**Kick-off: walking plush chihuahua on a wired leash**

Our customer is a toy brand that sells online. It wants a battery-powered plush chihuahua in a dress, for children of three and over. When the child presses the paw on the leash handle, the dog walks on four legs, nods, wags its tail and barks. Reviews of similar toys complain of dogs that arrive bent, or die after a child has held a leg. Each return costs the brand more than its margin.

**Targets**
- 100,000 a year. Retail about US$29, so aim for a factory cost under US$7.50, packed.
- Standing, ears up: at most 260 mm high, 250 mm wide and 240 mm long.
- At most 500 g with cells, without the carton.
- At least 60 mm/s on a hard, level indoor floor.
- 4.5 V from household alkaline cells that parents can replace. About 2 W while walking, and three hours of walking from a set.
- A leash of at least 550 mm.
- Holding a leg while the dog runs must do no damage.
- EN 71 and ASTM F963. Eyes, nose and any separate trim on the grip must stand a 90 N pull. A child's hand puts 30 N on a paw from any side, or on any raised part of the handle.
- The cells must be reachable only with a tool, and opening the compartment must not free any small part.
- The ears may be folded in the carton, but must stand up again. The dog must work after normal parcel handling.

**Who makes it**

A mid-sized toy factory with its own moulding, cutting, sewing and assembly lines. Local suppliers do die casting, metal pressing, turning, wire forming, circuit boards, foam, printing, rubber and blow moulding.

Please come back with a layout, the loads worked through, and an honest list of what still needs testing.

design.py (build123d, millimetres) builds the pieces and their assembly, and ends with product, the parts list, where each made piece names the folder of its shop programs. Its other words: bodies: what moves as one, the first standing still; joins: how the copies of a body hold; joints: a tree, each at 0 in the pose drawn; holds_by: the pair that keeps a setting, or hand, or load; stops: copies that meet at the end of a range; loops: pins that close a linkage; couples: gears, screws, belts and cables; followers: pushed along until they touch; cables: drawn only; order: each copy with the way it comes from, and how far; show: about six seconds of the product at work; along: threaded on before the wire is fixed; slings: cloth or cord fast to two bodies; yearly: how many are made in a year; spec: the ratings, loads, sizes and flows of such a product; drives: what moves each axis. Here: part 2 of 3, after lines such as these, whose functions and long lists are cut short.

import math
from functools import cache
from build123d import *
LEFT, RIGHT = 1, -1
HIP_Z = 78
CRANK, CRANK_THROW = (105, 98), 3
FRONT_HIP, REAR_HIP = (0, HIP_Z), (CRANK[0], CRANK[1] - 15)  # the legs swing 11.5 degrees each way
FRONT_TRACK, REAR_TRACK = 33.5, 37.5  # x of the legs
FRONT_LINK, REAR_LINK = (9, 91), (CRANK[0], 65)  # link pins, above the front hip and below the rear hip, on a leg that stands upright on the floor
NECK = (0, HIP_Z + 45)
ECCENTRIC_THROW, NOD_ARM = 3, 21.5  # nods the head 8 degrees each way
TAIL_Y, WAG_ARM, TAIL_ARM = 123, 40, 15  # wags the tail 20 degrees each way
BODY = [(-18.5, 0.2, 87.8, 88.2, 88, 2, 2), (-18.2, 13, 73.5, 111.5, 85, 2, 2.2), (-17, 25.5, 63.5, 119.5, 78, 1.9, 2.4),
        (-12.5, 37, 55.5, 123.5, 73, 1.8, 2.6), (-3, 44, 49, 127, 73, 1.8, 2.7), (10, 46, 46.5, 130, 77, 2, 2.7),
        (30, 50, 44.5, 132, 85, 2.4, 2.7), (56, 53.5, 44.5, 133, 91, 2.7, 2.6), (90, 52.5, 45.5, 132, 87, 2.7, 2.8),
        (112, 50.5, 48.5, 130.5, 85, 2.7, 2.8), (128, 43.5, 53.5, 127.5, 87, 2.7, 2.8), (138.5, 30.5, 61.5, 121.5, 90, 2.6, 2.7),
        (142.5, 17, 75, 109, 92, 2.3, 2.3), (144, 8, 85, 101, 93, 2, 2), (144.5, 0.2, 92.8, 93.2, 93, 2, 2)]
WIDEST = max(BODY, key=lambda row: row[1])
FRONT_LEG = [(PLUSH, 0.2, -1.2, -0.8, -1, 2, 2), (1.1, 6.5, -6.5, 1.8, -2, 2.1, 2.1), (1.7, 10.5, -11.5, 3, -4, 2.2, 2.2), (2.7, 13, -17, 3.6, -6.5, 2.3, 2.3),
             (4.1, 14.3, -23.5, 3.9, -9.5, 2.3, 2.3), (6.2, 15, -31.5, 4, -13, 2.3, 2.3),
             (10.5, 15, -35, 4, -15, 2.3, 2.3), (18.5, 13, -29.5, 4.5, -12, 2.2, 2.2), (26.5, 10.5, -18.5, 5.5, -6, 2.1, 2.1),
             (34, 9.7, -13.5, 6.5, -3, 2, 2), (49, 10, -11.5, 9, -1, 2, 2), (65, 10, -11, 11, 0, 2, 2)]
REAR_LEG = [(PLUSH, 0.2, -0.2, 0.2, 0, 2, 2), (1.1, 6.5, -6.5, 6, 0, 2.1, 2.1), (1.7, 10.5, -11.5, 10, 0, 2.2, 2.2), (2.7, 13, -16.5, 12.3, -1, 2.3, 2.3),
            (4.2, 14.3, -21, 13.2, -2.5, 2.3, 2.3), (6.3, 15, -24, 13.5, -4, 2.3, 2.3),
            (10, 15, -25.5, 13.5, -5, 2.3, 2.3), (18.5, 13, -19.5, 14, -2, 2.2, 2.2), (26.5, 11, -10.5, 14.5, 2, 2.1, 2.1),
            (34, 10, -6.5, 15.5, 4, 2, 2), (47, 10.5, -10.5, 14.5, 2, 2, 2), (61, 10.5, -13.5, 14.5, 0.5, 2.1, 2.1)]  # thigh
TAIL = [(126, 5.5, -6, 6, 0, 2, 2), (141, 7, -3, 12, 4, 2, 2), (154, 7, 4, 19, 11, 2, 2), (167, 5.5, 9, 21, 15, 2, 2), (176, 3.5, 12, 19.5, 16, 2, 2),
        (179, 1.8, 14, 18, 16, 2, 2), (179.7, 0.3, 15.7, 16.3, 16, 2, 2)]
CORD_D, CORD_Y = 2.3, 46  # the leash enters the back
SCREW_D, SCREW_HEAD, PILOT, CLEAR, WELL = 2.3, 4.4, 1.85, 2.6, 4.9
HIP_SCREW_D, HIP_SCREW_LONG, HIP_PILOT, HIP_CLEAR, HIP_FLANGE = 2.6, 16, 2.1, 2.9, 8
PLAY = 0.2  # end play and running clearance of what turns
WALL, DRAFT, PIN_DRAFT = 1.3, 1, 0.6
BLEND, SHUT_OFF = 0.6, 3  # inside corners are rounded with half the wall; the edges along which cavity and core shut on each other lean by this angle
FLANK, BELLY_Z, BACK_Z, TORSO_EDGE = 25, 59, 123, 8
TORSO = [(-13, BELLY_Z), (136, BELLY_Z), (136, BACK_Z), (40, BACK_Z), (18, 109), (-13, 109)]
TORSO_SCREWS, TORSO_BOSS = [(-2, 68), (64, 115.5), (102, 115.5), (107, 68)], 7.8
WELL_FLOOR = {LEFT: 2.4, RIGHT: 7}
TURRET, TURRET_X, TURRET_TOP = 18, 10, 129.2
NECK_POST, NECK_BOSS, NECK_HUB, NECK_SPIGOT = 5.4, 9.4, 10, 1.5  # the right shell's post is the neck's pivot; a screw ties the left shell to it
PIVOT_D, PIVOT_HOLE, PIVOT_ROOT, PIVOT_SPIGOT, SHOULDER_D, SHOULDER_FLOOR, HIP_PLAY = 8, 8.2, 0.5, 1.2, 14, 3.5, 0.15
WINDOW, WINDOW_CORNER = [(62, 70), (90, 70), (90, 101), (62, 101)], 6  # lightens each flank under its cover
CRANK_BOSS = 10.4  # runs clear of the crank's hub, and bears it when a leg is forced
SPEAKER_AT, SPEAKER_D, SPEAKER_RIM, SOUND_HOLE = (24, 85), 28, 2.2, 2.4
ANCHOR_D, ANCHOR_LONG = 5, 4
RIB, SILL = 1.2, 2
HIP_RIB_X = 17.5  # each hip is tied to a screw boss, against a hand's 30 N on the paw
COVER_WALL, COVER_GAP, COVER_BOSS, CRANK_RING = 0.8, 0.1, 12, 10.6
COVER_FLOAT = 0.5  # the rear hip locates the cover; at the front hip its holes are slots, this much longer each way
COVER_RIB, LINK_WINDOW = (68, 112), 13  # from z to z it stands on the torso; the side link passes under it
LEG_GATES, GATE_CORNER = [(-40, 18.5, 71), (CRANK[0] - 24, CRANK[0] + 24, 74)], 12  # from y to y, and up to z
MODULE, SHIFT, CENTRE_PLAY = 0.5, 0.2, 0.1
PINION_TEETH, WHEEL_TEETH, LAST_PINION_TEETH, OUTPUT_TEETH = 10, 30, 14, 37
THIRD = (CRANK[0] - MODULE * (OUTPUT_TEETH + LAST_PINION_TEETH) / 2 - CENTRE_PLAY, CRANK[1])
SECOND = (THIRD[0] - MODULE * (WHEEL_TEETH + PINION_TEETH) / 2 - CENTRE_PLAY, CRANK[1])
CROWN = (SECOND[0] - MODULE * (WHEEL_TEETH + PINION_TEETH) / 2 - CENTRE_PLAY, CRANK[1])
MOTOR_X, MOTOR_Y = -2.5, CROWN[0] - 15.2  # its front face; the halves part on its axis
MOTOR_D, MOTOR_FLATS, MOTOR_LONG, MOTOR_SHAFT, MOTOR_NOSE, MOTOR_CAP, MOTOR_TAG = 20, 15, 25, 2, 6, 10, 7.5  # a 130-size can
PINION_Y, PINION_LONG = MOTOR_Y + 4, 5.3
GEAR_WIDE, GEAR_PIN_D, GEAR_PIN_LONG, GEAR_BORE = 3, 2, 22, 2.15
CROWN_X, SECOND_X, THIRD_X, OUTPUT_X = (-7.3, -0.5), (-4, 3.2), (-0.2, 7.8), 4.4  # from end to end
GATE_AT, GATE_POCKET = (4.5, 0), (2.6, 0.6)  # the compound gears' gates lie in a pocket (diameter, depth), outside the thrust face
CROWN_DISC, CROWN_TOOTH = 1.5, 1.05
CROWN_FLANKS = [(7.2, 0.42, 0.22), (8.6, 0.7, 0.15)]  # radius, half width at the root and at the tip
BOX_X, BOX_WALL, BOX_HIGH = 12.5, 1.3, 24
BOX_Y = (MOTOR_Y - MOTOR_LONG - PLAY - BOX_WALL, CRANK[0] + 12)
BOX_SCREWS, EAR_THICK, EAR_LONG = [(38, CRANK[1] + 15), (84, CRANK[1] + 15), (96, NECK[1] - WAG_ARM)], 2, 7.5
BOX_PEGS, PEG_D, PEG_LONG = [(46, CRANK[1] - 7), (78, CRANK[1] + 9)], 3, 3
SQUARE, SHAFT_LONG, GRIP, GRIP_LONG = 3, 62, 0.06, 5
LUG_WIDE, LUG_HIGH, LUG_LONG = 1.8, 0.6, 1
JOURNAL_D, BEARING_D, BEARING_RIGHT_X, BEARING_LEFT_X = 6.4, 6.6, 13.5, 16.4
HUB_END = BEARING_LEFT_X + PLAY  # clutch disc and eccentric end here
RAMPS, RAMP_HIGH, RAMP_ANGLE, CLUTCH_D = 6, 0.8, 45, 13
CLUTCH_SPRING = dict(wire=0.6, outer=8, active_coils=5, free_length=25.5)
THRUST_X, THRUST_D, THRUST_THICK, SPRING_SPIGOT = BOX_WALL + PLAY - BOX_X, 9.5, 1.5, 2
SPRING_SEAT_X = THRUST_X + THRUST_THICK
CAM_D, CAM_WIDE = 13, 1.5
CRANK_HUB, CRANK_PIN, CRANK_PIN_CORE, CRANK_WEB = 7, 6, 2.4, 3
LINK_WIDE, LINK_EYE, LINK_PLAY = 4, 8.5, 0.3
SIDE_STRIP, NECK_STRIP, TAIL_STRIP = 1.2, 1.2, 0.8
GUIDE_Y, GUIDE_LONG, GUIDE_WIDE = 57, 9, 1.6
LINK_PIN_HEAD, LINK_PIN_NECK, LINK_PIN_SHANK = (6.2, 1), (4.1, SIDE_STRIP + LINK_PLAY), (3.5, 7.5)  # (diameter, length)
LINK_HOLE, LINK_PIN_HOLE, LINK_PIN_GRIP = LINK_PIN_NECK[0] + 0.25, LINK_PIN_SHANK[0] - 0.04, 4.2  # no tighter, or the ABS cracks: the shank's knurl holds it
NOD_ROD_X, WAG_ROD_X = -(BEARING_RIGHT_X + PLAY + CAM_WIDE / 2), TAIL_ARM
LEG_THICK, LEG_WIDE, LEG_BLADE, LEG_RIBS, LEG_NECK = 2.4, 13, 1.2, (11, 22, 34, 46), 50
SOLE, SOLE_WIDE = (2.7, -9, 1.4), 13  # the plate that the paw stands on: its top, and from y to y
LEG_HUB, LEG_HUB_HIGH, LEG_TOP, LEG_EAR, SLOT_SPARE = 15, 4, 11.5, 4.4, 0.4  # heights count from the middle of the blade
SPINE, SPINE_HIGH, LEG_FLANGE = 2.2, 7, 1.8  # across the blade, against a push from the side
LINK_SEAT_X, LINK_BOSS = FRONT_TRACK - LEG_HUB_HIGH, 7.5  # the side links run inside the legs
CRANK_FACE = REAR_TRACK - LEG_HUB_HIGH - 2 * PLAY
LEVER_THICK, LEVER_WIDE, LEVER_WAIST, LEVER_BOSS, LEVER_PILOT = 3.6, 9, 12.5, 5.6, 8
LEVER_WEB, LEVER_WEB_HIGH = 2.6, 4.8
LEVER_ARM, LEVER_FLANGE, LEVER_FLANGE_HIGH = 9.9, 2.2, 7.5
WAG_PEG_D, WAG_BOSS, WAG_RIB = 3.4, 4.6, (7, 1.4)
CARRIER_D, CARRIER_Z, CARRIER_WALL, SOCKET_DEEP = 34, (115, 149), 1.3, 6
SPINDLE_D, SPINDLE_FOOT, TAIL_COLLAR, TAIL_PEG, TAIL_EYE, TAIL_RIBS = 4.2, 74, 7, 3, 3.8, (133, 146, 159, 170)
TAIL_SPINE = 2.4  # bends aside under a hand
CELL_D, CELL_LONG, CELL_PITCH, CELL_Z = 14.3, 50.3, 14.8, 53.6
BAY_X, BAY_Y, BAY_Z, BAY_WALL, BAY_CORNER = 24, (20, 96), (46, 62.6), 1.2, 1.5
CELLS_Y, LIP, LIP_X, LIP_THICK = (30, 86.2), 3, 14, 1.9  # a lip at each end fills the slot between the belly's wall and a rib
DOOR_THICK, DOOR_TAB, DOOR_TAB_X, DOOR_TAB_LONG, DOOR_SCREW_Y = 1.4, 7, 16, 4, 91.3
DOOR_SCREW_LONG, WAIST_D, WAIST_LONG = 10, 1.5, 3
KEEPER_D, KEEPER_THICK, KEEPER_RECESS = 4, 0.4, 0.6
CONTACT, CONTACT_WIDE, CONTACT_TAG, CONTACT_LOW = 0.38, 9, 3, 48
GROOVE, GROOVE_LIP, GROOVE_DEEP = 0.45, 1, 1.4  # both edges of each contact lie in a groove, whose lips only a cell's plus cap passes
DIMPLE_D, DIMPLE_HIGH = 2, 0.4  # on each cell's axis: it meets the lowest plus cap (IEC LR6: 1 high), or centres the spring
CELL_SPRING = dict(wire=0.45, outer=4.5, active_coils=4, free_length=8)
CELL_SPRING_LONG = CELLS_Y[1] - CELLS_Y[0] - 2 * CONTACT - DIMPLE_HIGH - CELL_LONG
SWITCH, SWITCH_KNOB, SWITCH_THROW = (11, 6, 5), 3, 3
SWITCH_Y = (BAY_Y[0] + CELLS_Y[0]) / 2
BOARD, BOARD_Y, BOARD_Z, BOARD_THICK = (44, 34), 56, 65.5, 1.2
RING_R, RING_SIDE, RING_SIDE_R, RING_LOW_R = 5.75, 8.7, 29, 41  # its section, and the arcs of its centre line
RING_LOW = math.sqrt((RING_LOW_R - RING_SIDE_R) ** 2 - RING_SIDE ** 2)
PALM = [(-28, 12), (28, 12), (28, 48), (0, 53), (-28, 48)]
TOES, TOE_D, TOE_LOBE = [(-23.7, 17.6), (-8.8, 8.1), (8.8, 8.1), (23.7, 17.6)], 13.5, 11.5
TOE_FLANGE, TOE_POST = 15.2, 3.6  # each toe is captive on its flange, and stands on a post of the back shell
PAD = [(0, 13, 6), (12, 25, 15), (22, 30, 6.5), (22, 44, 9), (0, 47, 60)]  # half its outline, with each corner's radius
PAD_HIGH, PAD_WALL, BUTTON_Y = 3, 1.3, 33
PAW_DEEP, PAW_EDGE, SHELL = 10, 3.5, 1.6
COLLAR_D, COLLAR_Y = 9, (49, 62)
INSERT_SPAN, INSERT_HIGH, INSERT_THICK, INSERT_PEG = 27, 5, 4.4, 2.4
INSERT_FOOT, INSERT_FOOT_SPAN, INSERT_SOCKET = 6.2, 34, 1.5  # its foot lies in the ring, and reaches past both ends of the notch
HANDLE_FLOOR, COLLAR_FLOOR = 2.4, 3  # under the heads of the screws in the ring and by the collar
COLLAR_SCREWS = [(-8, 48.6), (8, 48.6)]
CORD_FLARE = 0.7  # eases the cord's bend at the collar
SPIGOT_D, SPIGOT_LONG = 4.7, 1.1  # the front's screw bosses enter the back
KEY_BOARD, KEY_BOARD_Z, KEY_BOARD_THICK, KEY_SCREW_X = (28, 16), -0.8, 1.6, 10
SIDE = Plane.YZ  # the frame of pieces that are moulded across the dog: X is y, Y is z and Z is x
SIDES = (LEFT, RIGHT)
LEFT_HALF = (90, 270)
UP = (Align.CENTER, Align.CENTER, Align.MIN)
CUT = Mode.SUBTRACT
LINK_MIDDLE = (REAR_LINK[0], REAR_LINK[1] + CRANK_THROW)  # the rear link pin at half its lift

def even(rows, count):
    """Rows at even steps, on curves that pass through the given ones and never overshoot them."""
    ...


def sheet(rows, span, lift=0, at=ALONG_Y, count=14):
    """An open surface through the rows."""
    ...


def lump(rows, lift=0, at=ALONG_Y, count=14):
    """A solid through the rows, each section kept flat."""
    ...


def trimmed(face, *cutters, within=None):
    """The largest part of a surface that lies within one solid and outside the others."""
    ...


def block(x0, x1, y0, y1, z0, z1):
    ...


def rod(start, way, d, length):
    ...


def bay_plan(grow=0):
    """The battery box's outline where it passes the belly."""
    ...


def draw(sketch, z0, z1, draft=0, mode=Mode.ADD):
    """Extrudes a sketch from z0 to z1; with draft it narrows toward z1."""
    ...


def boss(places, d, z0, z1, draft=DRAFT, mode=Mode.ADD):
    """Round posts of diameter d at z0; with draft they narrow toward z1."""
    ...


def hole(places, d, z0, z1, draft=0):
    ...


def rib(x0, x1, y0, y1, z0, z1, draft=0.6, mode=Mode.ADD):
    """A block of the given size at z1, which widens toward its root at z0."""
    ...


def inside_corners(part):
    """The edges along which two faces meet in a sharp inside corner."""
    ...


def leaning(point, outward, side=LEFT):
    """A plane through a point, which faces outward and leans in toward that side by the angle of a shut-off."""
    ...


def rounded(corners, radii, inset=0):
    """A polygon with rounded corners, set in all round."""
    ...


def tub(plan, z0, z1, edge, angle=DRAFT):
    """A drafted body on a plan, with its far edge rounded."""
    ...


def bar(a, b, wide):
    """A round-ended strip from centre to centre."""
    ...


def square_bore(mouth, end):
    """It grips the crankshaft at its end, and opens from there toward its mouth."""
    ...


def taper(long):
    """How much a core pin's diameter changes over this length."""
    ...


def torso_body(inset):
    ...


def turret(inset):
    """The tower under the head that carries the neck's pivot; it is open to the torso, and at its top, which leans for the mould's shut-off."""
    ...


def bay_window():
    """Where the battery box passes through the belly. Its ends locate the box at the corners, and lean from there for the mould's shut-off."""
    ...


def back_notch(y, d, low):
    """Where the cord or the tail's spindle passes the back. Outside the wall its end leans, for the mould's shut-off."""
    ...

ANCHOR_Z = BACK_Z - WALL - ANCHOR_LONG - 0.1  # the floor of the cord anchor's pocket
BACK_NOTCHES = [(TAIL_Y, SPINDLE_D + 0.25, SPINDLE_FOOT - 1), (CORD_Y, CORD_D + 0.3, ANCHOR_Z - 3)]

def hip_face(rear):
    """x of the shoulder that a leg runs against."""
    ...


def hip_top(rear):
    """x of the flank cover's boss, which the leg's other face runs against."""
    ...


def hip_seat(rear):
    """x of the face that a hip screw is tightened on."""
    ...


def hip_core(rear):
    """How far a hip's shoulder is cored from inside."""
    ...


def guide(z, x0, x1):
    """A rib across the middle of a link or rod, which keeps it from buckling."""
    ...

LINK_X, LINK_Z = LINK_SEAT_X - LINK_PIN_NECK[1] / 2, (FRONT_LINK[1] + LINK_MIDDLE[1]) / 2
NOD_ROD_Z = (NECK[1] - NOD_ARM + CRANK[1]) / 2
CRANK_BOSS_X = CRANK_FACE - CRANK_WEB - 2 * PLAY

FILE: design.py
def torso(side):
    floor, root = FLANK - WALL, FLANK - WALL / 2
    board = (BOARD_Y - BOARD[1] / 2 - 0.25, BOARD_Y + BOARD[1] / 2 + 0.25, BOARD_Z - 0.05, BOARD_Z + BOARD_THICK + 0.25)
    hips, anchor, cheek = (FRONT_HIP, REAR_HIP), ANCHOR_Z, NECK_HUB / 2 + PLAY
    with BuildPart() as fittings:
        boss(TORSO_SCREWS, TORSO_BOSS, root, 0)
        boss(BOX_PEGS, PEG_D + 3, root, BOX_X + 0.05)
        rib(board[0] - RIB, board[1] + RIB, board[2] - RIB, board[3] + RIB, root, BOARD[0] / 2 - 1.5)
        rib(TAIL_Y - 5, TORSO[1][0], SPINDLE_FOOT, SPINDLE_FOOT + RIB, root, 0)  # lower bearing of the tail
        rib(CORD_Y - 4.5, CORD_Y + 4.5, anchor - RIB, anchor, root, 0)  # a pocket for the cord's anchor
        for way in (1, -1):
            rib(CORD_Y + way * (4.5 - RIB), CORD_Y + way * 4.5, anchor - RIB / 2, BACK_Z, root, 0)
        for y, z in hips:  # stiffen the hips
            boss([(y, z)], SHOULDER_D, root, HIP_RIB_X)
            rib(y - WALL / 2, y + WALL / 2, z, TORSO[-1][1] if y < CRANK[0] else CRANK[1] - CRANK_BOSS / 2, root, HIP_RIB_X + 1.5)
        draw(bar(REAR_HIP, TORSO_SCREWS[-1], 3 * RIB), root, HIP_RIB_X, PIN_DRAFT)  # ties the rear hip to a screw boss; the front hip touches its own
        for start, end in ((BAY_Y[0] - 4 * LIP, board[0] - RIB / 2), (board[1] + RIB / 2, BAY_Y[1] + LIP)):  # a sill stiffens the belly window
            rib(start, end, BAY_Z[1] + 0.2, BAY_Z[1] + 0.2 + SILL, root, HIP_RIB_X)
        if side == LEFT:
            boss(BOX_SCREWS[2:], 4, root, WAG_ROD_X + 0.8)  # guides the tail rod
            draw(bar(BOX_SCREWS[2], REAR_HIP, 3), root, HIP_RIB_X, PIN_DRAFT)
        else:
            seat = SPEAKER_D + 2 * BLEND + PLAY  # its rounded corner centres the speaker, and the gap above takes the glue
            boss([SPEAKER_AT], seat + 2 * RIB, root, floor - SPEAKER_RIM - 0.8)
            hole([SPEAKER_AT], seat, floor - SPEAKER_RIM - 1, floor, 1)
            guide(NOD_ROD_Z, root, NECK_STRIP / 2 + LINK_PLAY - NOD_ROD_X)
        add(torso_body(WALL / 2), mode=Mode.INTERSECT)
    with BuildPart() as slots:
        rib(board[0] - RIB, board[1] + RIB, BAY_Z[1], board[2], root, BOARD[0] / 2 - 1.5)  # carries the sill on under the board
        for y, way in ((BAY_Y[0], -1), (BAY_Y[1], 1)):  # for the battery box's lips
            rib(y + way * 1.5, y + way * (LIP + 1.8), BAY_Z[1] + 0.2, BAY_Z[1] + 0.2 + RIB, root, 0)
            rib(y + way * 0.9, y + way * (LIP + 1), BELLY_Z + 1, BAY_Z[1] + 0.6, root, LIP_X + 0.15)
        add(torso_body(WALL / 2), mode=Mode.INTERSECT)
    with BuildPart() as shell:
        add(torso_body(0))
        add(turret(0))
        rib(NECK[0] - TURRET / 2 - RIB, NECK[0] + TURRET / 2 + 2 * RIB, TORSO[-1][1] - 6, TORSO[-1][1] + 3, 0, TURRET_X + RIB, DRAFT)  # its plinth
        add(torso_body(WALL), mode=CUT)
        add(turret(WALL), mode=CUT)
        add(fittings.part)
        boss([NECK], NECK_BOSS, TURRET_X - 1, cheek)
        for rear, hip in enumerate(hips):
            boss([hip], SHOULDER_D, root, hip_face(rear))
            hole([hip], SHOULDER_D - 4, HIP_RIB_X, hip_core(rear), DRAFT)
        boss([CRANK], CRANK_BOSS, root, CRANK_BOSS_X)
        guide(LINK_Z, root, LINK_X - SIDE_STRIP / 2 - LINK_PLAY)
        crease = lambda at: at.Z < floor - 2 and any(math.dist((at.X, at.Y), hip) < SHOULDER_D - 1 for hip in hips)  # between a hip's boss and its ribs
        fillet([edge for edge in inside_corners(shell.part) if not crease(edge @ 0.5)], BLEND)
        add(slots.part)
        hole(BOX_PEGS, PEG_D + 0.2, BOX_X, floor, 0.6)
        rib(*board, 0, BOARD[0] / 2 + 0.2, 0, CUT)
        if side == RIGHT:
            boss(TORSO_SCREWS, SPIGOT_D, 0, -SPIGOT_LONG, 5)
            boss([NECK], NECK_POST, cheek, -cheek - NECK_SPIGOT, PIN_DRAFT)
            chamfer(shell.edges().filter_by_position(Axis.Z, -TURRET_X, -cheek), 0.3)
            hole([NECK], PILOT, -cheek - NECK_SPIGOT, 0, PIN_DRAFT)
        else:
            hole([NECK], NECK_POST - taper(2 * cheek) + 0.15, cheek, cheek + NECK_SPIGOT, PIN_DRAFT)
            hole([NECK], CLEAR, cheek, TURRET_X)
            hole(TORSO_SCREWS, SPIGOT_D + 0.15, 0, SPIGOT_LONG, 5)
        for rear, hip in enumerate(hips):
            face, top = hip_face(rear), hip_top(rear) + PIVOT_SPIGOT
            circles = lambda x: shell.edges().filter_by(GeomType.CIRCLE).filter_by_position(Axis.Z, x - 0.01, x + 0.01).sort_by(SortBy.RADIUS)
            boss([hip], PIVOT_D, face, top, PIN_DRAFT)
            fillet(circles(face)[0], PIVOT_ROOT)
            chamfer(circles(top), 0.3)
            hole([hip], HIP_CLEAR + 0.5, top, face + SHOULDER_FLOOR, PIN_DRAFT)
            hole([hip], HIP_PILOT, face + SHOULDER_FLOOR, floor - 1, PIN_DRAFT)
        hole([CRANK], CRANK_HUB + 2 * PLAY, CRANK_BOSS_X, floor - 1, PIN_DRAFT)
        hole(TORSO_SCREWS, WELL + 0.6, FLANK + 0.5, WELL_FLOOR[side], 0.7)
        hole(TORSO_SCREWS, PILOT if side == RIGHT else CLEAR, -SPIGOT_LONG, 9, PIN_DRAFT if side == RIGHT else 0)
        add(bay_window(), mode=CUT)
        draw(rounded(WINDOW, WINDOW_CORNER), floor - 1, FLANK + 1, mode=CUT)
        add([back_notch(*notch) for notch in BACK_NOTCHES], mode=CUT)
        if side == RIGHT:
            with Locations((*SPEAKER_AT, floor - 0.5)):
                Cylinder(SOUND_HOLE / 2, WALL + 1, align=UP, mode=CUT)
                with PolarLocations(SPEAKER_D / 4, 8):
                    Cylinder(SOUND_HOLE / 2, WALL + 1, align=UP, mode=CUT)
            mirror(about=Plane.XY, mode=Mode.REPLACE)
    return shell.part


def make_torso_left():
    return torso(LEFT)


def make_torso_right():
    return torso(RIGHT)


@cache
def cover_face(lift):
    """The left flank's bulge, lifted off the inside of its cover."""
    return SIDE.to_local_coords(trimmed(sheet(BODY, LEFT_HALF, lift - COVER_GAP - COVER_WALL, count=30), within=block(FLANK - 3, 60, -50, 200, 0, 200)))


@cache
def cover_room():
    """From the torso's flank out to the middle of the cover's wall."""
    with BuildPart() as room:
        add(Solid.extrude(cover_face(COVER_WALL / 2), (0, 0, -40)))
        split(bisect_by=Plane.XY.offset(FLANK))
    return room.part


def flank_cover(side):
    """A dome over one side's linkage, located and screwed on the ends of both hips."""
    hips, beyond = (FRONT_HIP, REAR_HIP), WIDEST[1]
    with BuildPart() as fittings:
        rib(GUIDE_Y - COVER_WALL / 2, GUIDE_Y + COVER_WALL / 2, *COVER_RIB, beyond, FLANK)
        rib(GUIDE_Y - 2, GUIDE_Y + 2, LINK_Z - LINK_WINDOW / 2, LINK_Z + LINK_WINDOW / 2, FLANK, LINK_X + SIDE_STRIP / 2 + LINK_PLAY, DRAFT, CUT)
        boss([CRANK], CRANK_RING, beyond, hip_top(True) + PLAY)  # steadies the top of the rear leg
        draw(bar(REAR_HIP, CRANK, 2 * RIB), beyond, hip_top(True) + 2 * PLAY, DRAFT)
        hole([CRANK], CRANK_RING - 2.4, hip_top(True) + PLAY, beyond, DRAFT)
        for rear, hip in enumerate(hips):
            boss([hip], COVER_BOSS, hip_top(rear), beyond, -DRAFT)
        add(cover_room(), mode=Mode.INTERSECT)
    with BuildPart() as cover:
        thicken(cover_face(0), COVER_WALL)
        add(block(-50, 200, 0, 200, 0, FLANK), mode=CUT)
        for front, back, top in LEG_GATES:
            draw(rounded([(front, 0), (back, 0), (back, top), (front, top)], GATE_CORNER), 0, beyond, mode=CUT)
        add(fittings.part)
        for rear, (y, z) in enumerate(hips):
            for d, start, end, lean in ((PIVOT_D, hip_top(rear), hip_top(rear) + PIVOT_SPIGOT, DRAFT), (HIP_FLANGE + 0.6, hip_seat(rear), beyond, -DRAFT),
                                        (HIP_CLEAR, hip_top(rear), hip_seat(rear), 0)):
                if rear:
                    hole([(y, z)], d, start, end, lean)
                else:
                    draw(bar((y - COVER_FLOAT, z), (y + COVER_FLOAT, z), d), start, end, lean, CUT)
        if side == RIGHT:
            with Locations((*SPEAKER_AT, FLANK)), PolarLocations(SPEAKER_D / 4, 8):
                Cylinder(SOUND_HOLE / 2, beyond, align=UP, mode=CUT)
            mirror(about=Plane.XY, mode=Mode.REPLACE)
    return cover.part


def make_flank_cover_left():
    return flank_cover(LEFT)


def make_flank_cover_right():
    return flank_cover(RIGHT)


# ---------------------------------------------------------------- gearbox
@cache
def gearbox_body(side, inset):
    low, high = CRANK[1] - BOX_HIGH / 2, CRANK[1] + BOX_HIGH / 2
    plan = rounded([(BOX_Y[0], low), (BOX_Y[1], low), (BOX_Y[1], high), (BOX_Y[0], high)], [3, 9, 9, 3], inset)
    return tub(plan, MOTOR_X, side * (BOX_X - inset), 2.2 - inset)


def ear_top(high):
    """How far a left screw ear reaches; the lower one guides the tail rod."""
    return WAG_ROD_X - 0.8 if high < CRANK[1] else MOTOR_X + EAR_LONG


def motor_notches(side):
    """Where the motor's end cap and its two tags pass the front wall. Outside the wall their end leans, for the mould's shut-off."""
    with BuildPart() as notches:
        add(rod((BOX_Y[0] - 1, CRANK[1], MOTOR_X), (1, 0, 0), MOTOR_CAP + 0.06, 3.5))
        for z in (CRANK[1] - MOTOR_TAG, CRANK[1] + MOTOR_TAG):
            rib(BOX_Y[0] - 1, BOX_Y[0] + 2.5, z - 0.7, z + 0.7, MOTOR_X, MOTOR_X + side * 1.5, SHUT_OFF)
        split(bisect_by=leaning((BOX_Y[0] - 0.4, CRANK[1], MOTOR_X), (-1, 0), side), keep=Keep.BOTTOM)
    return notches.part


def gearbox(side):
    floor, root, z = side * (BOX_X - BOX_WALL), side * (BOX_X - BOX_WALL / 2), CRANK[1]
    end = (side + 1) // 2
    with BuildPart() as half:
        add(gearbox_body(side, 0))
        for y, high in BOX_SCREWS:
            draw(bar((y, high), (y, high + math.copysign(2.5, z - high)), 5.8), MOTOR_X, MOTOR_X + (EAR_LONG if side == LEFT else -EAR_THICK), DRAFT)
        add(gearbox_body(side, BOX_WALL), mode=CUT)
        rib(MOTOR_Y + 0.1, MOTOR_Y + 0.1 + RIB, z - BOX_HIGH / 2 + 1, z + BOX_HIGH / 2 - 1, root, MOTOR_X, 0.5)  # motor bulkhead
        for y in (MOTOR_Y - 5, MOTOR_Y - MOTOR_LONG + 5):  # bear on the motor's flats
            rib(y - 0.6, y + 0.6, z - 6, z + 6, root, MOTOR_X + side * (MOTOR_FLATS / 2 + 0.03))
        for at, ends in ((CROWN, CROWN_X), (SECOND, SECOND_X), (THIRD, THIRD_X)):
            beside = {SECOND: CROWN_X, THIRD: SECOND_X}.get(at) if side == RIGHT else None
            boss([at], 4.8, root, (beside[0] - 0.4 if beside else ends[end]) + side * (0.05 if (side, at) == (RIGHT, CROWN) else PLAY))
            if beside:  # the boss ends under the wheel before it, and a finger on its far side takes the gear's thrust
                rib(at[0] + 1.6, at[0] + 3, z - 1.5, z + 1.5, root, ends[0] - PLAY)
        boss([CRANK], BEARING_D + 3.4, root, BEARING_LEFT_X if side == LEFT else -BEARING_RIGHT_X)
        if side == RIGHT:
            guide(NOD_ROD_Z, root, NOD_ROD_X + NECK_STRIP / 2 + LINK_PLAY)
        corners = inside_corners(half.part)
        fingers = corners.filter_by_position(Axis.X, SECOND[0], THIRD[0] + 2.4).filter_by_position(Axis.Y, z - 2, z + 2).filter_by_position(Axis.Z, 1 - BOX_X + BOX_WALL, 0)
        fillet(corners - fingers, BLEND)
        if side == LEFT:
            for y, high in BOX_SCREWS:
                boss([(y, high)], 5.4, MOTOR_X, ear_top(high), PIN_DRAFT)
        hole(BOX_SCREWS, PILOT if side == LEFT else CLEAR, MOTOR_X, side * WAG_ROD_X, PIN_DRAFT if side == LEFT else 0)
        add(rod((MOTOR_Y - 1, z, MOTOR_X), (1, 0, 0), MOTOR_NOSE + 0.06, 4), mode=CUT)
        add(motor_notches(side), mode=CUT)
        pins, seat = (CROWN, SECOND, THIRD), side * (GEAR_PIN_LONG / 2 - 3)
        hole(pins, GEAR_PIN_D + 0.04 + taper(abs(seat - MOTOR_X)), MOTOR_X, seat, PIN_DRAFT)
        hole(pins, GEAR_PIN_D + 0.04, seat, side * (GEAR_PIN_LONG / 2 + PLAY))
        hole([CRANK], BEARING_D, floor, side * FLANK, PIN_DRAFT if side == LEFT else 0)
        boss(BOX_PEGS, PEG_D, root, side * (BOX_X + PEG_LONG))
    return half.part


def make_gearbox_left():
    return gearbox(LEFT)


def make_gearbox_right():
    return gearbox(RIGHT)


def teeth(count, shift, turn=0):
    """Involute teeth of 20 degrees, with a tooth (turn 0) or a gap (turn 0.5) on X. The tips are lengthened to make up for the play between the centres."""
    angle, pitch = math.radians(20), MODULE * count / 2
    base, tip, root = pitch * math.cos(angle), pitch + MODULE * (1 + shift) + CENTRE_PLAY * (0.4 if shift > 0 else 1), pitch - MODULE * (1.25 - shift)
    involute = lambda a: math.tan(a) - a
    half = lambda r: (math.pi / 2 + 2 * shift * math.tan(angle)) / count + involute(angle) - involute(math.acos(min(base / r, 1)))
    start = max(base, root)
    flank = [start, (start + tip) / 2, tip]
    with BuildSketch() as wheel:
        with BuildLine():
            for k in range(count):
                spot = lambda r, way, k=k: (r * math.cos(a := 2 * math.pi * (k + turn) / count + way * half(r)), r * math.sin(a))
                for way in (-1, 1):
                    ThreePointArc(*[spot(r, way) for r in flank])
                    if root < start:
                        Line(spot(root, way), spot(start, way))
                Line(spot(tip, -1), spot(tip, 1))
                Line(spot(root, 1), spot(root, -1, k + 1))
        make_face()
    return wheel.sketch


def make_motor_pinion():
    with BuildPart() as pinion:
        draw(teeth(PINION_TEETH, SHIFT), 0, PINION_LONG)
        hole([(0, 0)], MOTOR_SHAFT - GRIP, 0, PINION_LONG)
    return pinion.part


def make_crown_gear():
    face = CROWN_X[0] + CROWN_DISC
    with BuildPart() as tooth:
        for radius, root, tip in CROWN_FLANKS:
            with BuildSketch(Plane.YZ.offset(radius)):
                Polygon((-root, face), (root, face), (tip, face + CROWN_TOOTH), (-tip, face + CROWN_TOOTH), align=None)
        loft()
    with BuildPart() as gear:
        boss([(0, 0)], 2 * CROWN_FLANKS[1][0] + 0.2, CROWN_X[0], face, 0)
        with PolarLocations(0, WHEEL_TEETH, 180 / WHEEL_TEETH):
            add(tooth.part)
        draw(teeth(PINION_TEETH, SHIFT), face, CROWN_X[1])
        hole([(0, 0)], GEAR_BORE, *CROWN_X)
    return gear.part


def compound_gear(ends, pinion_teeth):
    with BuildPart() as gear:
        draw(teeth(WHEEL_TEETH, -SHIFT, 0.5), ends[0], ends[0] + GEAR_WIDE)
        draw(teeth(pinion_teeth, SHIFT), ends[0] + GEAR_WIDE, ends[1])
        hole([(0, 0)], GEAR_BORE, *ends)
        hole([GATE_AT], GATE_POCKET[0], ends[0], ends[0] + GATE_POCKET[1], 10)
    return gear.part


def make_second_gear():
    return compound_gear(SECOND_X, PINION_TEETH)


def make_third_gear():
    return compound_gear(THIRD_X, LAST_PINION_TEETH)


def ramps(mode):
    """Radial ramp teeth on the output gear's face, or their seats in the clutch disc."""
    face, run = OUTPUT_X + GEAR_WIDE, RAMP_HIGH / math.tan(math.radians(RAMP_ANGLE))
    with BuildSketch(Plane.YZ.offset(JOURNAL_D / 2 + (0.5 if mode == Mode.ADD else 0.3))) as section:
        Polygon((-0.5 - run, face), (0.5 + run, face), (0.5, face + RAMP_HIGH), (-0.5, face + RAMP_HIGH), align=None)
    tooth = Solid.extrude(section.sketch.face(), (CLUTCH_D / 2 - JOURNAL_D / 2 + (0.5 if mode == CUT else -0.7), 0, 0))
    with PolarLocations(0, RAMPS):
        add(tooth, mode=mode)


def make_output_gear():
    """Loose on the clutch disc's round sleeve: the spring holds its ramps in the disc."""
    with BuildPart() as gear:
        draw(teeth(OUTPUT_TEETH, -SHIFT), OUTPUT_X, OUTPUT_X + GEAR_WIDE)
        ramps(Mode.ADD)
        hole([(0, 0)], JOURNAL_D + 0.12, OUTPUT_X, OUTPUT_X + GEAR_WIDE)
    return gear.part


def make_clutch_disc():
    """Pressed and staked on the crankshaft. Its hub is the left journal; its sleeve carries the output gear and centres the spring."""
    face = OUTPUT_X + GEAR_WIDE
    with BuildPart() as disc:
        boss([(0, 0)], CLUTCH_D, face, face + 2.4, 0)
        boss([(0, 0)], JOURNAL_D + 2, face, BOX_X - BOX_WALL - PLAY, 0)
        boss([(0, 0)], JOURNAL_D, BOX_X - BOX_WALL - PLAY, HUB_END, PIN_DRAFT)
        chamfer(disc.edges().sort_by(Axis.Z)[-1], 0.3)
        ramps(CUT)
        boss([(0, 0)], JOURNAL_D, face, OUTPUT_X - SPRING_SPIGOT, PIN_DRAFT)
        square_bore(OUTPUT_X - SPRING_SPIGOT, HUB_END)
    return disc.part


def make_thrust_collar():
    """Inside the right bearing: the spring, which it centres, holds it against the eccentric's journal."""
    half = SQUARE / 2 + 0.05
    with BuildPart() as collar:
        boss([(0, 0)], THRUST_D, THRUST_X, SPRING_SEAT_X, 0)
        boss([(0, 0)], JOURNAL_D + 0.1, SPRING_SEAT_X, SPRING_SEAT_X + SPRING_SPIGOT, DRAFT)
        chamfer(collar.edges().sort_by(Axis.Z)[-1], 0.3)
        rib(-half, half, -half, half, THRUST_X, SPRING_SEAT_X + SPRING_SPIGOT, mode=CUT)
    return collar.part


def make_eccentric():
    """Pressed and staked on the crankshaft; its hub is the right journal."""
    cam = -BEARING_RIGHT_X - PLAY
    with BuildPart() as eccentric:
        boss([(0, ECCENTRIC_THROW)], CAM_D, cam, cam - CAM_WIDE, 0)
        boss([(0, ECCENTRIC_THROW)], CAM_D + 2.5, cam - CAM_WIDE, -HUB_END, 0)
        boss([(0, 0)], JOURNAL_D, cam, THRUST_X, 0)
        chamfer(eccentric.edges().sort_by(Axis.Z)[-1], 0.3)
        square_bore(THRUST_X, -HUB_END)
    return eccentric.part


def make_crankshaft():
    """Lugs are staked up from two flats behind the clutch disc and behind the eccentric."""
    with BuildPart() as shaft:
        Box(SQUARE, SQUARE, SHAFT_LONG)
        for side in (LEFT, RIGHT):
            with PolarLocations(0, 2):
                flat, foot = SQUARE / 2, side * (HUB_END + LUG_LONG)
                add(block(flat - LUG_HIGH / 2, flat, -LUG_WIDE / 2, LUG_WIDE / 2, foot, foot + side * 2 * LUG_LONG), mode=CUT)
                add(block(flat, flat + LUG_HIGH, -LUG_WIDE / 2, LUG_WIDE / 2, side * HUB_END, foot))
    return shaft.part


def make_crank():
    """Shut in between the crankshaft's lugs and the rear leg."""
    web, mouth = CRANK_FACE, HUB_END + LUG_LONG + PLAY
    with BuildPart() as crank:
        boss([(0, 0)], CRANK_HUB, web - CRANK_WEB, mouth, 0.6)
        draw(bar((0, 0), (0, CRANK_THROW), CRANK_HUB + 1), web - CRANK_WEB, web)
        tip = REAR_TRACK + LEG_HUB_HIGH - 2 * PLAY
        boss([(0, CRANK_THROW)], CRANK_PIN, web, tip, PIN_DRAFT)
        chamfer(crank.edges().sort_by(Axis.Z)[-1], 0.4)
        hole([(0, CRANK_THROW)], CRANK_PIN_CORE, tip, web, PIN_DRAFT)
        square_bore(mouth, SHAFT_LONG / 2 + 0.25)
    return crank.part


def coil(spring, long):
    with BuildPart() as tube:
        Cylinder(spring["outer"] / 2, long, align=UP)
        Cylinder(spring["outer"] / 2 - spring["wire"], long, align=UP, mode=CUT)
    return tube.part


def make_clutch_spring():
    return coil(CLUTCH_SPRING, OUTPUT_X - SPRING_SEAT_X)


# ---------------------------------------------------------------- legs, levers and links
CAM, NOD_PIN = (CRANK[0], CRANK[1] + ECCENTRIC_THROW), (NECK[0], NECK[1] - NOD_ARM)
WAG_PIN, WAG_PEG = (NECK[0], NECK[1] - WAG_ARM), (TAIL_Y, NECK[1] - WAG_ARM)
NOD_SEAT_X = NOD_ROD_X + LINK_PIN_NECK[1] / 2


def link_pin_hole(at, seat):
    """It narrows to a straight bore that grips the end of the pin's shank, and is drafted from there to the parting."""
    deep = min(abs(seat), LINK_PIN_SHANK[1] + 0.3)
    lead = max(deep - LINK_PIN_GRIP, 0)
    throat, end = (seat - math.copysign(long, seat) for long in (lead, deep))
    if lead:
        hole([at], LINK_PIN_HOLE + taper(lead), seat, throat, PIN_DRAFT)
    hole([at], LINK_PIN_HOLE, throat, end)
    if end:
        hole([at], LINK_PIN_HOLE - 0.4, end, 0, DRAFT)


def sleeve_room(rows):
    return lump(rows, at=Plane((0, 0, 0), x_dir=(0, 0, 1), z_dir=(0, 1, 0)), count=30)


def leg_ear(hip, pin):
    """It tapers from the hub to the link's boss."""
    aside = (Vector(pin) - Vector(hip)).normalized().cross(Vector(0, 0, 1))
    with BuildSketch() as ear:
        Polygon(*[Vector(at) + aside * half for at, half in ((hip, LEG_WIDE / 2), (pin, LINK_BOSS / 2 - 0.3), (pin, 0.3 - LINK_BOSS / 2), (hip, -LEG_WIDE / 2))],
                align=None)
    return ear.sketch

def leg(rear):
    """A blade with a spine and ribs on both faces, which end at the cloth, and flanges that lead into the hip's hub.
    The rear leg's hub is a slot, with an eye for the crank pin above it; the front leg's has an ear for the link."""
    rows, hip, pin = (REAR_LEG, (0, REAR_HIP[1]), (0, REAR_LINK[1])) if rear else (FRONT_LEG, (0, HIP_Z), FRONT_LINK)
    eye, low = (0, CRANK[1] - CRANK_THROW), hip[1] - rear * (2 * CRANK_THROW + SLOT_SPARE)
    link_seat, blank = (REAR_TRACK if rear else FRONT_TRACK) - LINK_SEAT_X, lambda foot: block(-38, 38, foot, BACK_Z, -15.5, 15.5)

    def round_hip(d, z0, z1, draft, mode=Mode.ADD):
        if rear:
            draw(bar((0, low), (0, hip[1] + SLOT_SPARE), d), z0, z1, draft, mode)
        else:
            boss([hip], d, z0, z1, draft, mode)

    with BuildPart() as core:
        add(block(-40, 40, 0, LEG_RIBS[-1], -LEG_BLADE / 2, LEG_BLADE / 2))
        add(block(-LEG_WIDE / 2, LEG_WIDE / 2, LEG_RIBS[-1], low, -LEG_THICK / 2, LEG_THICK / 2))
        for side in SIDES:
            face = side * LEG_HUB_HIGH
            rib(-SPINE / 2 + 0.3, SPINE / 2 - 0.3, LEG_RIBS[0], LEG_RIBS[-1], 0, side * 16)
            rib(*SOLE[1:], rows[1][0] + 0.1, SOLE[0], 0, side * SOLE_WIDE / 2)
            rib(-LEG_BLADE / 2, LEG_BLADE / 2, SOLE[0] - 0.5, LEG_RIBS[0], 0, side * SOLE_WIDE / 2)
            for z in LEG_RIBS:
                rib(-40, 40, z - 0.45, z + 0.45, 0, side * 17)
            rib(-SPINE / 2, SPINE / 2, LEG_RIBS[-1], low, 0, side * SPINE_HIGH)
            for way in (1, -1):
                rib(way * (LEG_WIDE / 2 - LEG_FLANGE), way * (LEG_WIDE / 2 + 0.1), LEG_NECK + 6, low, 0, face)
            round_hip(LEG_HUB, 0, face, DRAFT)
            if rear:
                draw(bar(hip, eye, LEG_TOP), 0, face, DRAFT)
            else:
                draw(leg_ear(hip, pin), 0, side * LEG_EAR / 2)
                boss([pin], LINK_BOSS, 0, side * link_seat)
        add(blank(0), mode=Mode.INTERSECT)
        roots = inside_corners(core.part).filter_by_position(Axis.Y, SOLE[0] - 0.1, BACK_Z)
        outside = lambda at: LEG_NECK < at.Y < hip[1] and abs(at.X) > LEG_WIDE / 2 - 0.05 or abs(abs(at.Z) - LEG_HUB_HIGH) < 0.01 and at.Y > low - LEG_HUB / 2
        fillet([edge for edge in roots if not outside(edge @ 0.5)], BLEND)  # the ribs' roots; the flanges' outsides and the hub's running faces stay sharp
        add(sleeve_room(rows[1:]) + blank(LEG_NECK), mode=Mode.INTERSECT)
        if rear:
            for side in SIDES:
                boss([pin], LINK_BOSS, 0, side * link_seat)
        for side in SIDES:
            face = side * LEG_HUB_HIGH
            round_hip(SHOULDER_D + 0.7, side * (SPINE_HIGH + 1), face, DRAFT, CUT)
            round_hip(PIVOT_HOLE + taper(LEG_HUB_HIGH), face, 0, PIN_DRAFT, CUT)
            round_hip(PIVOT_HOLE + 2 * PIVOT_ROOT, face, face - side * 2 * PIVOT_ROOT, 45, CUT)
            link_pin_hole(pin, side * link_seat)
            if rear:
                hole([eye], CRANK_PIN + PLAY / 2 + taper(LEG_HUB_HIGH), face, 0, PIN_DRAFT)
    return core.part


def make_front_leg():
    return leg(False)


def make_rear_leg():
    return leg(True)


def make_neck_lever():
    """An H in section from the neck rod's pin up to the hub, and a cross from there into the head. The tail rod lies on its peg."""
    top, y, knee = CARRIER_Z[1] - CARRIER_WALL, NECK[0], NECK[1] - NECK_BOSS / 2 - 1.5
    edge = [(LINK_BOSS / 2, NOD_PIN[1] - 5), (LEVER_ARM / 2, NOD_PIN[1] - 1), (LEVER_ARM / 2, knee), (LEVER_WAIST / 2, NECK[1] - 2),
            (LEVER_WAIST / 2, NECK[1] + 2), (LEVER_WIDE / 2, NECK[1] + 8), (LEVER_WIDE / 2, top)]
    with BuildSketch() as blade:
        add(bar(WAG_PIN, NOD_PIN, LINK_BOSS))
        Polygon(*[(y + half, z) for half, z in edge], *[(y - half, z) for half, z in edge[::-1]], align=None)
    with BuildPart() as lever:
        for side in SIDES:
            draw(blade.sketch, 0, side * LEVER_THICK / 2)
            rib(y - LEVER_WEB / 2, y + LEVER_WEB / 2, NECK[1], top + 1, 0, side * LEVER_WEB_HIGH)
            boss([NECK], NECK_BOSS + 0.2, 0, side * NECK_HUB / 2)
            for way in (1, -1):
                flange = (y + way * (LEVER_ARM / 2 - LEVER_FLANGE), y + way * (LEVER_ARM / 2 - 0.1))
                rib(*flange, NOD_PIN[1] - 1, knee, 0, side * LEVER_FLANGE_HIGH)
                rib(*flange, knee - 1, NECK[1], 0, side * LEVER_WEB_HIGH)
        add(rod((y, top, 0), (0, -1, 0), LEVER_BOSS, LEVER_PILOT + 1.5))
        add(block(y - 9, y + 9, top, top + 2, -9, 9), mode=CUT)
        add(Solid.make_cone(PILOT / 2, (PILOT - taper(LEVER_PILOT)) / 2, LEVER_PILOT, Plane((y, top, 0), z_dir=(0, -1, 0))), mode=CUT)
        boss([NOD_PIN], LINK_BOSS + 0.4, 0, NOD_SEAT_X)
        link_pin_hole(NOD_PIN, NOD_SEAT_X)
        shoulder = WAG_ROD_X - (TAIL_STRIP + LINK_PLAY) / 2
        boss([WAG_PIN], WAG_BOSS, 0, shoulder, PIN_DRAFT)
        rib(y - WAG_RIB[0] / 2, y + WAG_RIB[0] / 2, WAG_PIN[1] - WAG_RIB[1] / 2, WAG_PIN[1] + WAG_RIB[1] / 2, 0, shoulder)
        boss([WAG_PIN], WAG_PEG_D, shoulder, HIP_RIB_X - LINK_PLAY, 0)  # the left front hip's boss keeps the rod on it
        chamfer(lever.edges().sort_by(Axis.Z)[-1], 0.3)
        for side in SIDES:
            hole([NECK], NECK_POST + PLAY, side * NECK_HUB / 2, 0, PIN_DRAFT)
    return lever.part


def make_tail_lever():
    """Spindle, side peg and the springy core of the tail in one: discs that fill the sleeve, on a thin spine."""
    line = [(next(r for r in even(TAIL, 100) if r[0] >= z)[4], z) for z in TAIL_RIBS]
    with BuildPart() as lever:
        for side in (LEFT, RIGHT):
            for z in TAIL_RIBS:
                rib(-40, 40, z - 0.6, z + 0.6, 0, side * 9)
        add(sleeve_room(TAIL[:-2]), mode=Mode.INTERSECT)
        for a, b in zip([(0, BACK_Z + 1), *line], line):
            draw(bar(a, b, TAIL_SPINE), -TAIL_SPINE / 2, TAIL_SPINE / 2)
        add(rod((0, SPINDLE_FOOT - 0.5, 0), (0, 1, 0), SPINDLE_D, BACK_Z + 2 - SPINDLE_FOOT))
        for z in (SPINDLE_FOOT + RIB + PLAY, BACK_Z - WALL - PLAY - 1.5):
            add(rod((0, z, 0), (0, 1, 0), TAIL_COLLAR, 1.5))
        boss([(0, WAG_PEG[1])], TAIL_PEG + 0.3, 0, TAIL_ARM + 4.5, 0.6)
    return lever.part


def link_outline(long, eyes):
    with BuildSketch() as flat:
        add(bar((0, 0), (long, 0), LINK_WIDE))
        for x, eye in zip((0, long), eyes):
            with Locations((x, 0)):
                Circle(eye / 2)
        fillet([v for v in flat.vertices() if abs(abs(v.Y) - LINK_WIDE / 2) < 0.01], 3)
    return flat.sketch


# Each stamped link: from, to, its thickness, the eyes' outsides, their holes.
LINKS = {"side_link": (LINK_MIDDLE, FRONT_LINK, SIDE_STRIP, (LINK_EYE, LINK_EYE), (LINK_HOLE, LINK_HOLE)),
         "neck_rod": (CAM, NOD_PIN, NECK_STRIP, (CAM_D + 5, LINK_EYE), (CAM_D + 0.3, LINK_HOLE)),
         "tail_rod": (WAG_PIN, WAG_PEG, TAIL_STRIP, (LINK_EYE, LINK_EYE), (WAG_PEG_D + 0.25, TAIL_EYE))}


def link(start, end, thick, eyes, holes):
    long = math.dist(start, end)
    with BuildPart() as strip:
        draw(link_outline(long, eyes), 0, thick)
        for x, d in zip((0, long), holes):
            hole([(x, 0)], d, 0, thick)
    return strip.part


def make_side_link():
    return link(*LINKS["side_link"])


def make_neck_rod():
    return link(*LINKS["neck_rod"])


def make_tail_rod():
    return link(*LINKS["tail_rod"])


def link_pin_profile():
    """(radius, z) of the shouldered pin, whose knurled shank lies below z = 0."""
    (head, high), (neck, long), (shank, deep) = LINK_PIN_HEAD, LINK_PIN_NECK, LINK_PIN_SHANK
    return [(0, -deep), (shank / 2 - 0.3, -deep), (shank / 2, 0.3 - deep), (shank / 2, 0), (neck / 2, 0), (neck / 2, long), (head / 2, long),
            (head / 2, long + high - 0.3), (head / 2 - 0.3, long + high), (0, long + high)]


def make_link_pin():
    with BuildPart() as pin:
        with BuildSketch(Plane.XZ):
            Polygon(*link_pin_profile(), align=None)
        revolve(axis=Axis.Z)
    return pin.part


# ---------------------------------------------------------------- battery box
CEILING = BAY_Z[1] - BAY_WALL
DOOR_Z = BAY_Z[0] - DOOR_THICK
SWITCH_Z = DOOR_Z - 0.1
# Each contact: x, the end (0 front, 1 rear), whether it bridges two cells. The three cells lie in series.
CONTACTS = [(-CELL_PITCH, 0, False), (CELL_PITCH / 2, 0, True), (-CELL_PITCH / 2, 1, True), (CELL_PITCH, 1, False)]


def switch_bay():
    """The room in front of the cells, open to the torso."""
    with BuildPart() as room:
        rib(BAY_WALL + 0.2 - BAY_X, BAY_X - BAY_WALL - 0.2, BAY_Y[0] + BAY_WALL + 0.2, CELLS_Y[0] - BAY_WALL - 0.2, BAY_Z[1], SWITCH_Z)
    return room.part


def make_battery_box():
    inner = BAY_X - BAY_WALL - 0.2
    with BuildPart() as box:
        draw(bay_plan(0.05), BAY_Z[1], SWITCH_Z - BAY_WALL, PIN_DRAFT)
        add(block(-30, 30, CELLS_Y[0] - 0.15, 100, 0, BAY_Z[0]), mode=CUT)
        add(block(-LIP_X, LIP_X, BAY_Y[0] - LIP, BAY_Y[1] + LIP, BAY_Z[1] - LIP_THICK, BAY_Z[1]))
        add(switch_bay(), mode=CUT)
        rib(-inner, inner, CELLS_Y[0] + GROOVE + GROOVE_LIP, CELLS_Y[1] - GROOVE - GROOVE_LIP, BAY_Z[0], CEILING, mode=CUT)
        for side in SIDES:
            rib(side * 4.2, side * inner, CELLS_Y[1] + BAY_WALL + 0.2, BAY_Y[1] - BAY_WALL - 0.2, BAY_Z[0], CEILING, mode=CUT)
            rib(side * CELL_PITCH / 2 - 0.6, side * CELL_PITCH / 2 + 0.6, CELLS_Y[0] + 6, CELLS_Y[1] - 6, CEILING + 0.5, CEILING - 4.5)
        corners = inside_corners(box.part)
        fillet(corners - corners.filter_by_position(Axis.Z, 0, BAY_Z[0] + 0.1).filter_by_position(Axis.Y, CELLS_Y[0] - 0.5, CELLS_Y[0]), BLEND)  # but the door's seat
        for side in SIDES:
            rib(side * (SWITCH[0] / 2 + 0.1), side * (SWITCH[0] / 2 + 1.3), BAY_Y[0] + 1, CELLS_Y[0] - 1, SWITCH_Z - 0.5, SWITCH_Z + 4)
            x = side * DOOR_TAB_X
            rib(x - DOOR_TAB / 2 - 0.2, x + DOOR_TAB / 2 + 0.2, CELLS_Y[0] - BAY_WALL - 0.3, CELLS_Y[0] + 1, SWITCH_Z - BAY_WALL - 1, BAY_Z[0] + 0.05, mode=CUT)
            rib(x - DOOR_TAB / 2 - 0.1, x + DOOR_TAB / 2 + 0.1, CELLS_Y[0] - DOOR_TAB_LONG, CELLS_Y[0] - BAY_WALL, BAY_Z[0], SWITCH_Z, mode=CUT)  # the tab's seat
        for x, end, bridges in CONTACTS:
            half, y, way = (CONTACT_WIDE + bridges * CELL_PITCH) / 2, CELLS_Y[end], 1 - 2 * end
            rib(x - half - 0.1, x + half + 0.1, y, y + way * GROOVE, BAY_Z[0], CEILING, mode=CUT)
            rib(x - half + GROOVE_DEEP, x + half - GROOVE_DEEP, y, y + way * 3, BAY_Z[0], CEILING, mode=CUT)
            add(block(x - CONTACT_TAG / 2 - 0.1, x + CONTACT_TAG / 2 + 0.1, CELLS_Y[end], CELLS_Y[end] + (1 - 2 * end), CEILING - 1, BAY_Z[1]), mode=CUT)
        slot = (SWITCH_KNOB + SWITCH_THROW) / 2 + 0.4
        add(block(-slot, slot, SWITCH_Y - 1.9, SWITCH_Y + 1.9, 0, SWITCH_Z + 1), mode=CUT)
        hole([(0, DOOR_SCREW_Y)], KEEPER_D + 0.4, BAY_Z[0], BAY_Z[0] + KEEPER_RECESS)
        hole([(0, DOOR_SCREW_Y)], PILOT + 0.05, BAY_Z[0], DOOR_Z + DOOR_SCREW_LONG + 0.8, PIN_DRAFT)
        hole([(0, DOOR_SCREW_Y)], 5.2, BAY_Z[1], DOOR_Z + DOOR_SCREW_LONG + 2, 1)
    return box.part


def make_battery_door():
    with BuildPart() as door:
        with BuildSketch(Plane.XY.offset(DOOR_Z)):
            with Locations((0, (CELLS_Y[0] + 0.1 + BAY_Y[1] - 0.4) / 2)):
                RectangleRounded(2 * BAY_X - 0.8, BAY_Y[1] - CELLS_Y[0] - 0.5, BAY_CORNER)
            with Locations((DOOR_TAB_X, CELLS_Y[0]), (-DOOR_TAB_X, CELLS_Y[0])):
                RectangleRounded(DOOR_TAB, 2 * DOOR_TAB_LONG, 1)
            with Locations((0, DOOR_SCREW_Y)):
                Circle(CLEAR / 2, mode=CUT)
        extrude(amount=DOOR_THICK)
        with Locations((0, DOOR_SCREW_Y - 14, DOOR_Z)), GridLocations(1, 3, 1, 4):
            Box(16, 1.2, 1.2)  # thumb ribs
    return door.part


TAG_BEND, TAG_FOLD = 0.4, 3  # the tag passes through the ceiling and is bent down on it


def dimples(cells):
    """(X, Z) of the cells' axes on a contact that serves so many."""
    return [((k - (cells - 1) / 2) * CELL_PITCH, CELL_Z) for k in range(cells)]


def contact(cells, bent=True):
    """For one cell or two, against the end wall at Y = 0."""
    wide = CONTACT_WIDE + (cells - 1) * CELL_PITCH
    outside = TAG_BEND + CONTACT
    knee = BAY_Z[1] - TAG_BEND
    with BuildPart() as plate:
        add(block(-wide / 2, wide / 2, 0, CONTACT, CONTACT_LOW, CEILING))
        fillet(plate.edges().filter_by(Axis.Y), 1)
        for y, mode in ((CONTACT, Mode.ADD), (0, CUT)):
            with Locations(*[Plane((x, y, z), z_dir=(0, 1, 0)) for x, z in dimples(cells)]):
                Cone(DIMPLE_D / 2 + DIMPLE_HIGH, DIMPLE_D / 2, DIMPLE_HIGH, align=UP, mode=mode)
        if bent:
            with BuildSketch(Plane.YZ):
                with BuildLine():
                    FilletPolyline((0, CEILING - 1), (0, knee + outside), (outside + TAG_FOLD, knee + outside), radius=outside)
                    FilletPolyline((CONTACT, CEILING - 1), (CONTACT, BAY_Z[1]), (outside + TAG_FOLD, BAY_Z[1]), radius=TAG_BEND)
                    Line((0, CEILING - 1), (CONTACT, CEILING - 1))
                    Line((outside + TAG_FOLD, BAY_Z[1]), (outside + TAG_FOLD, knee + outside))
                make_face()
            extrude(amount=CONTACT_TAG / 2, both=True)
        else:
            add(block(-CONTACT_TAG / 2, CONTACT_TAG / 2, 0, CONTACT, CEILING, knee + math.pi / 2 * (TAG_BEND + CONTACT / 2) + TAG_FOLD))
    return plate.part


def make_end_contact():
    return contact(1)


def make_bridge_contact():
    return contact(2)


def make_cell_spring():
    return coil(CELL_SPRING, CELL_SPRING_LONG)


def make_main_board():
    with BuildPart() as board:
        Box(*BOARD, BOARD_THICK, align=UP)
    return board.part


# ---------------------------------------------------------------- handle
RING_TURN = math.degrees(math.atan2(RING_SIDE, RING_LOW))  # where the low arc meets the side arcs
PAD_UNDER = PAW_DEEP - SHELL - PAD_WALL
RING_SUNK = 0.25  # the ring's centre lies this far past the parting, for draft


def on_ring(low, angle, side=LEFT):
    """A point on the ring's centre line: on the low arc, or on a side arc, by its angle from straight down."""
    a = math.radians(angle)
    x, y, r = (0, RING_LOW, RING_LOW_R) if low else (RING_SIDE, 0, RING_SIDE_R)
    return side * (x + r * math.sin(a)), y - r * math.cos(a)


HANDLE_SCREWS = [on_ring(False, angle, side) for angle in (RING_TURN + 2, 95) for side in (LEFT, RIGHT)]
INSERT_PEGS = [on_ring(True, INSERT_SPAN / 2, side) for side in (LEFT, RIGHT)]


def paw_plan(inset):
    with BuildSketch() as plan:
        add(rounded(PALM, [2, 2, 18, 60, 18]))
        with Locations(*TOES):
            Circle(TOE_LOBE)
        lobes = lambda v: sum(abs(math.dist((v.X, v.Y), toe) - TOE_LOBE) < 0.01 for toe in TOES)
        on_palm = lambda v: abs(abs(v.X) - PALM[1][0]) < 0.01
        fillet([v for v in plan.vertices() if lobes(v) + on_palm(v) == 2], 2)  # the cusps between the toes, and beside them
        if inset:
            offset(amount=-inset)
    return plan.sketch


@cache
def handle_body(inset):
    """Paw and ring on one side of the parting."""
    with BuildPart() as body:
        with BuildLine() as path:
            for side in (LEFT, RIGHT):
                ThreePointArc(*[on_ring(False, angle, side) for angle in (RING_TURN, 90, 138)])
            ThreePointArc(on_ring(True, RING_TURN, RIGHT), on_ring(True, 0), on_ring(True, RING_TURN))
        line = Pos(0, 0, -RING_SUNK) * path.wire()
        with BuildSketch(Plane(line @ 0, x_dir=(0, 0, -1), z_dir=line % 0)):
            Circle(RING_R - inset)
        sweep(path=line)
        split(bisect_by=Plane.XY)
        add(tub(paw_plan(inset), 0, PAW_DEEP - inset, PAW_EDGE - inset, 2))
    return body.part


def pad_plan(grow=0):
    half = [(x, y) for x, y, _ in PAD]
    return rounded(half + [(-x, y) for x, y in half[-2:0:-1]], [r for *_, r in PAD + PAD[-2:0:-1]], -grow)


def insert_plan(grow=0):
    """The grip's outline: a band along the low arc with round ends."""
    inner = RING_LOW_R - RING_R
    with BuildSketch() as plan:
        with BuildLine() as arc:
            CenterArc((0, RING_LOW), inner + 1.2, -90 - INSERT_SPAN + 6, 2 * INSERT_SPAN - 12)
        SlotArc(arc.edge(), 2 * (INSERT_HIGH + 1.2 + grow))
    return plan.sketch


def insert_foot():
    with BuildSketch() as plan:
        with BuildLine() as arc:
            CenterArc((0, RING_LOW), RING_LOW_R, -90 - INSERT_FOOT_SPAN, 2 * INSERT_FOOT_SPAN)
        SlotArc(arc.edge(), INSERT_FOOT)
    return plan.sketch


def insert_notch():
    with BuildPart() as notch:
        draw(insert_plan(0.15), 0, INSERT_THICK / 2 + 0.1)
    return notch.part


def handle(front):
    floor, root = PAW_DEEP - SHELL, PAW_DEEP - SHELL / 2
    with BuildPart() as fittings:
        boss(HANDLE_SCREWS, SPIGOT_D + 0.2 if front else 7.2, RING_R, 0)
        boss(COLLAR_SCREWS, 2 * SCREW_D + 0.2 if front else 7.4, root, 0, PIN_DRAFT)
        boss(INSERT_PEGS, 2 * INSERT_PEG if front else INSERT_PEG + 1, RING_R, INSERT_THICK / 2 + 0.1)
        if not front:
            boss([(x, BUTTON_Y) for x in (-KEY_SCREW_X, KEY_SCREW_X)], 5, root, -KEY_BOARD_Z)
        add(handle_body(SHELL / 2), mode=Mode.INTERSECT)
    with BuildPart() as shell:
        add(handle_body(0))
        add(rod((0, COLLAR_Y[0], -RING_SUNK), (0, 1, 0), COLLAR_D, COLLAR_Y[1] - COLLAR_Y[0]))
        split(bisect_by=Plane.XY)
        add(handle_body(SHELL), mode=CUT)
        add(fittings.part)
        add(rod((0, COLLAR_Y[0] - 1, 0), (0, 1, 0), CORD_D + 0.3, 20), mode=CUT)
        add(rod((0, COLLAR_Y[1] - 3 - ANCHOR_LONG - 0.1, 0), (0, 1, 0), ANCHOR_D + 0.2, ANCHOR_LONG + 0.2), mode=CUT)
        add(Solid.make_cone(CORD_D / 2 + CORD_FLARE, CORD_D / 2, 1.8, Plane((0, COLLAR_Y[1], 0), z_dir=(0, -1, 0))), mode=CUT)
        add(insert_notch(), mode=CUT)
        if front:
            draw(pad_plan(0.3), floor - 0.2, PAW_DEEP + 1, mode=CUT)
            hole(TOES, TOE_D + 0.3, floor - 0.2, PAW_DEEP + 1)
            boss(HANDLE_SCREWS, SPIGOT_D, 0, -SPIGOT_LONG)
            hole(HANDLE_SCREWS, PILOT, -SPIGOT_LONG, 4.2, PIN_DRAFT)
            hole(COLLAR_SCREWS, PILOT, 0, floor - 0.8, PIN_DRAFT)
            hole(INSERT_PEGS, INSERT_PEG + 0.1, INSERT_THICK / 2, INSERT_THICK / 2 + INSERT_SOCKET + 0.2, DRAFT)
        else:
            boss(INSERT_PEGS, INSERT_PEG, INSERT_THICK / 2 + 0.5, -INSERT_THICK / 2 - INSERT_SOCKET)
            boss(TOES, TOE_POST, root, PAD_WALL + 0.2 - PAW_DEEP - PAD_HIGH, PIN_DRAFT)
            hole(HANDLE_SCREWS, WELL + 0.1, RING_R, HANDLE_FLOOR, 1)
            for x, y in COLLAR_SCREWS:  # their wells are open to the edge
                draw(bar((x, y), (x, y + WELL), WELL + 0.1), PAW_DEEP + 0.5, COLLAR_FLOOR, DRAFT, CUT)
            hole(HANDLE_SCREWS + COLLAR_SCREWS, CLEAR, 0, RING_R)
            hole(HANDLE_SCREWS, SPIGOT_D + 0.15, 0, SPIGOT_LONG, DRAFT)
            hole([(x, BUTTON_Y) for x in (-KEY_SCREW_X, KEY_SCREW_X)], PILOT, 0, floor - 0.6)
            mirror(about=Plane.XY, mode=Mode.REPLACE)
    return shell.part


def make_handle_front():
    return handle(True)
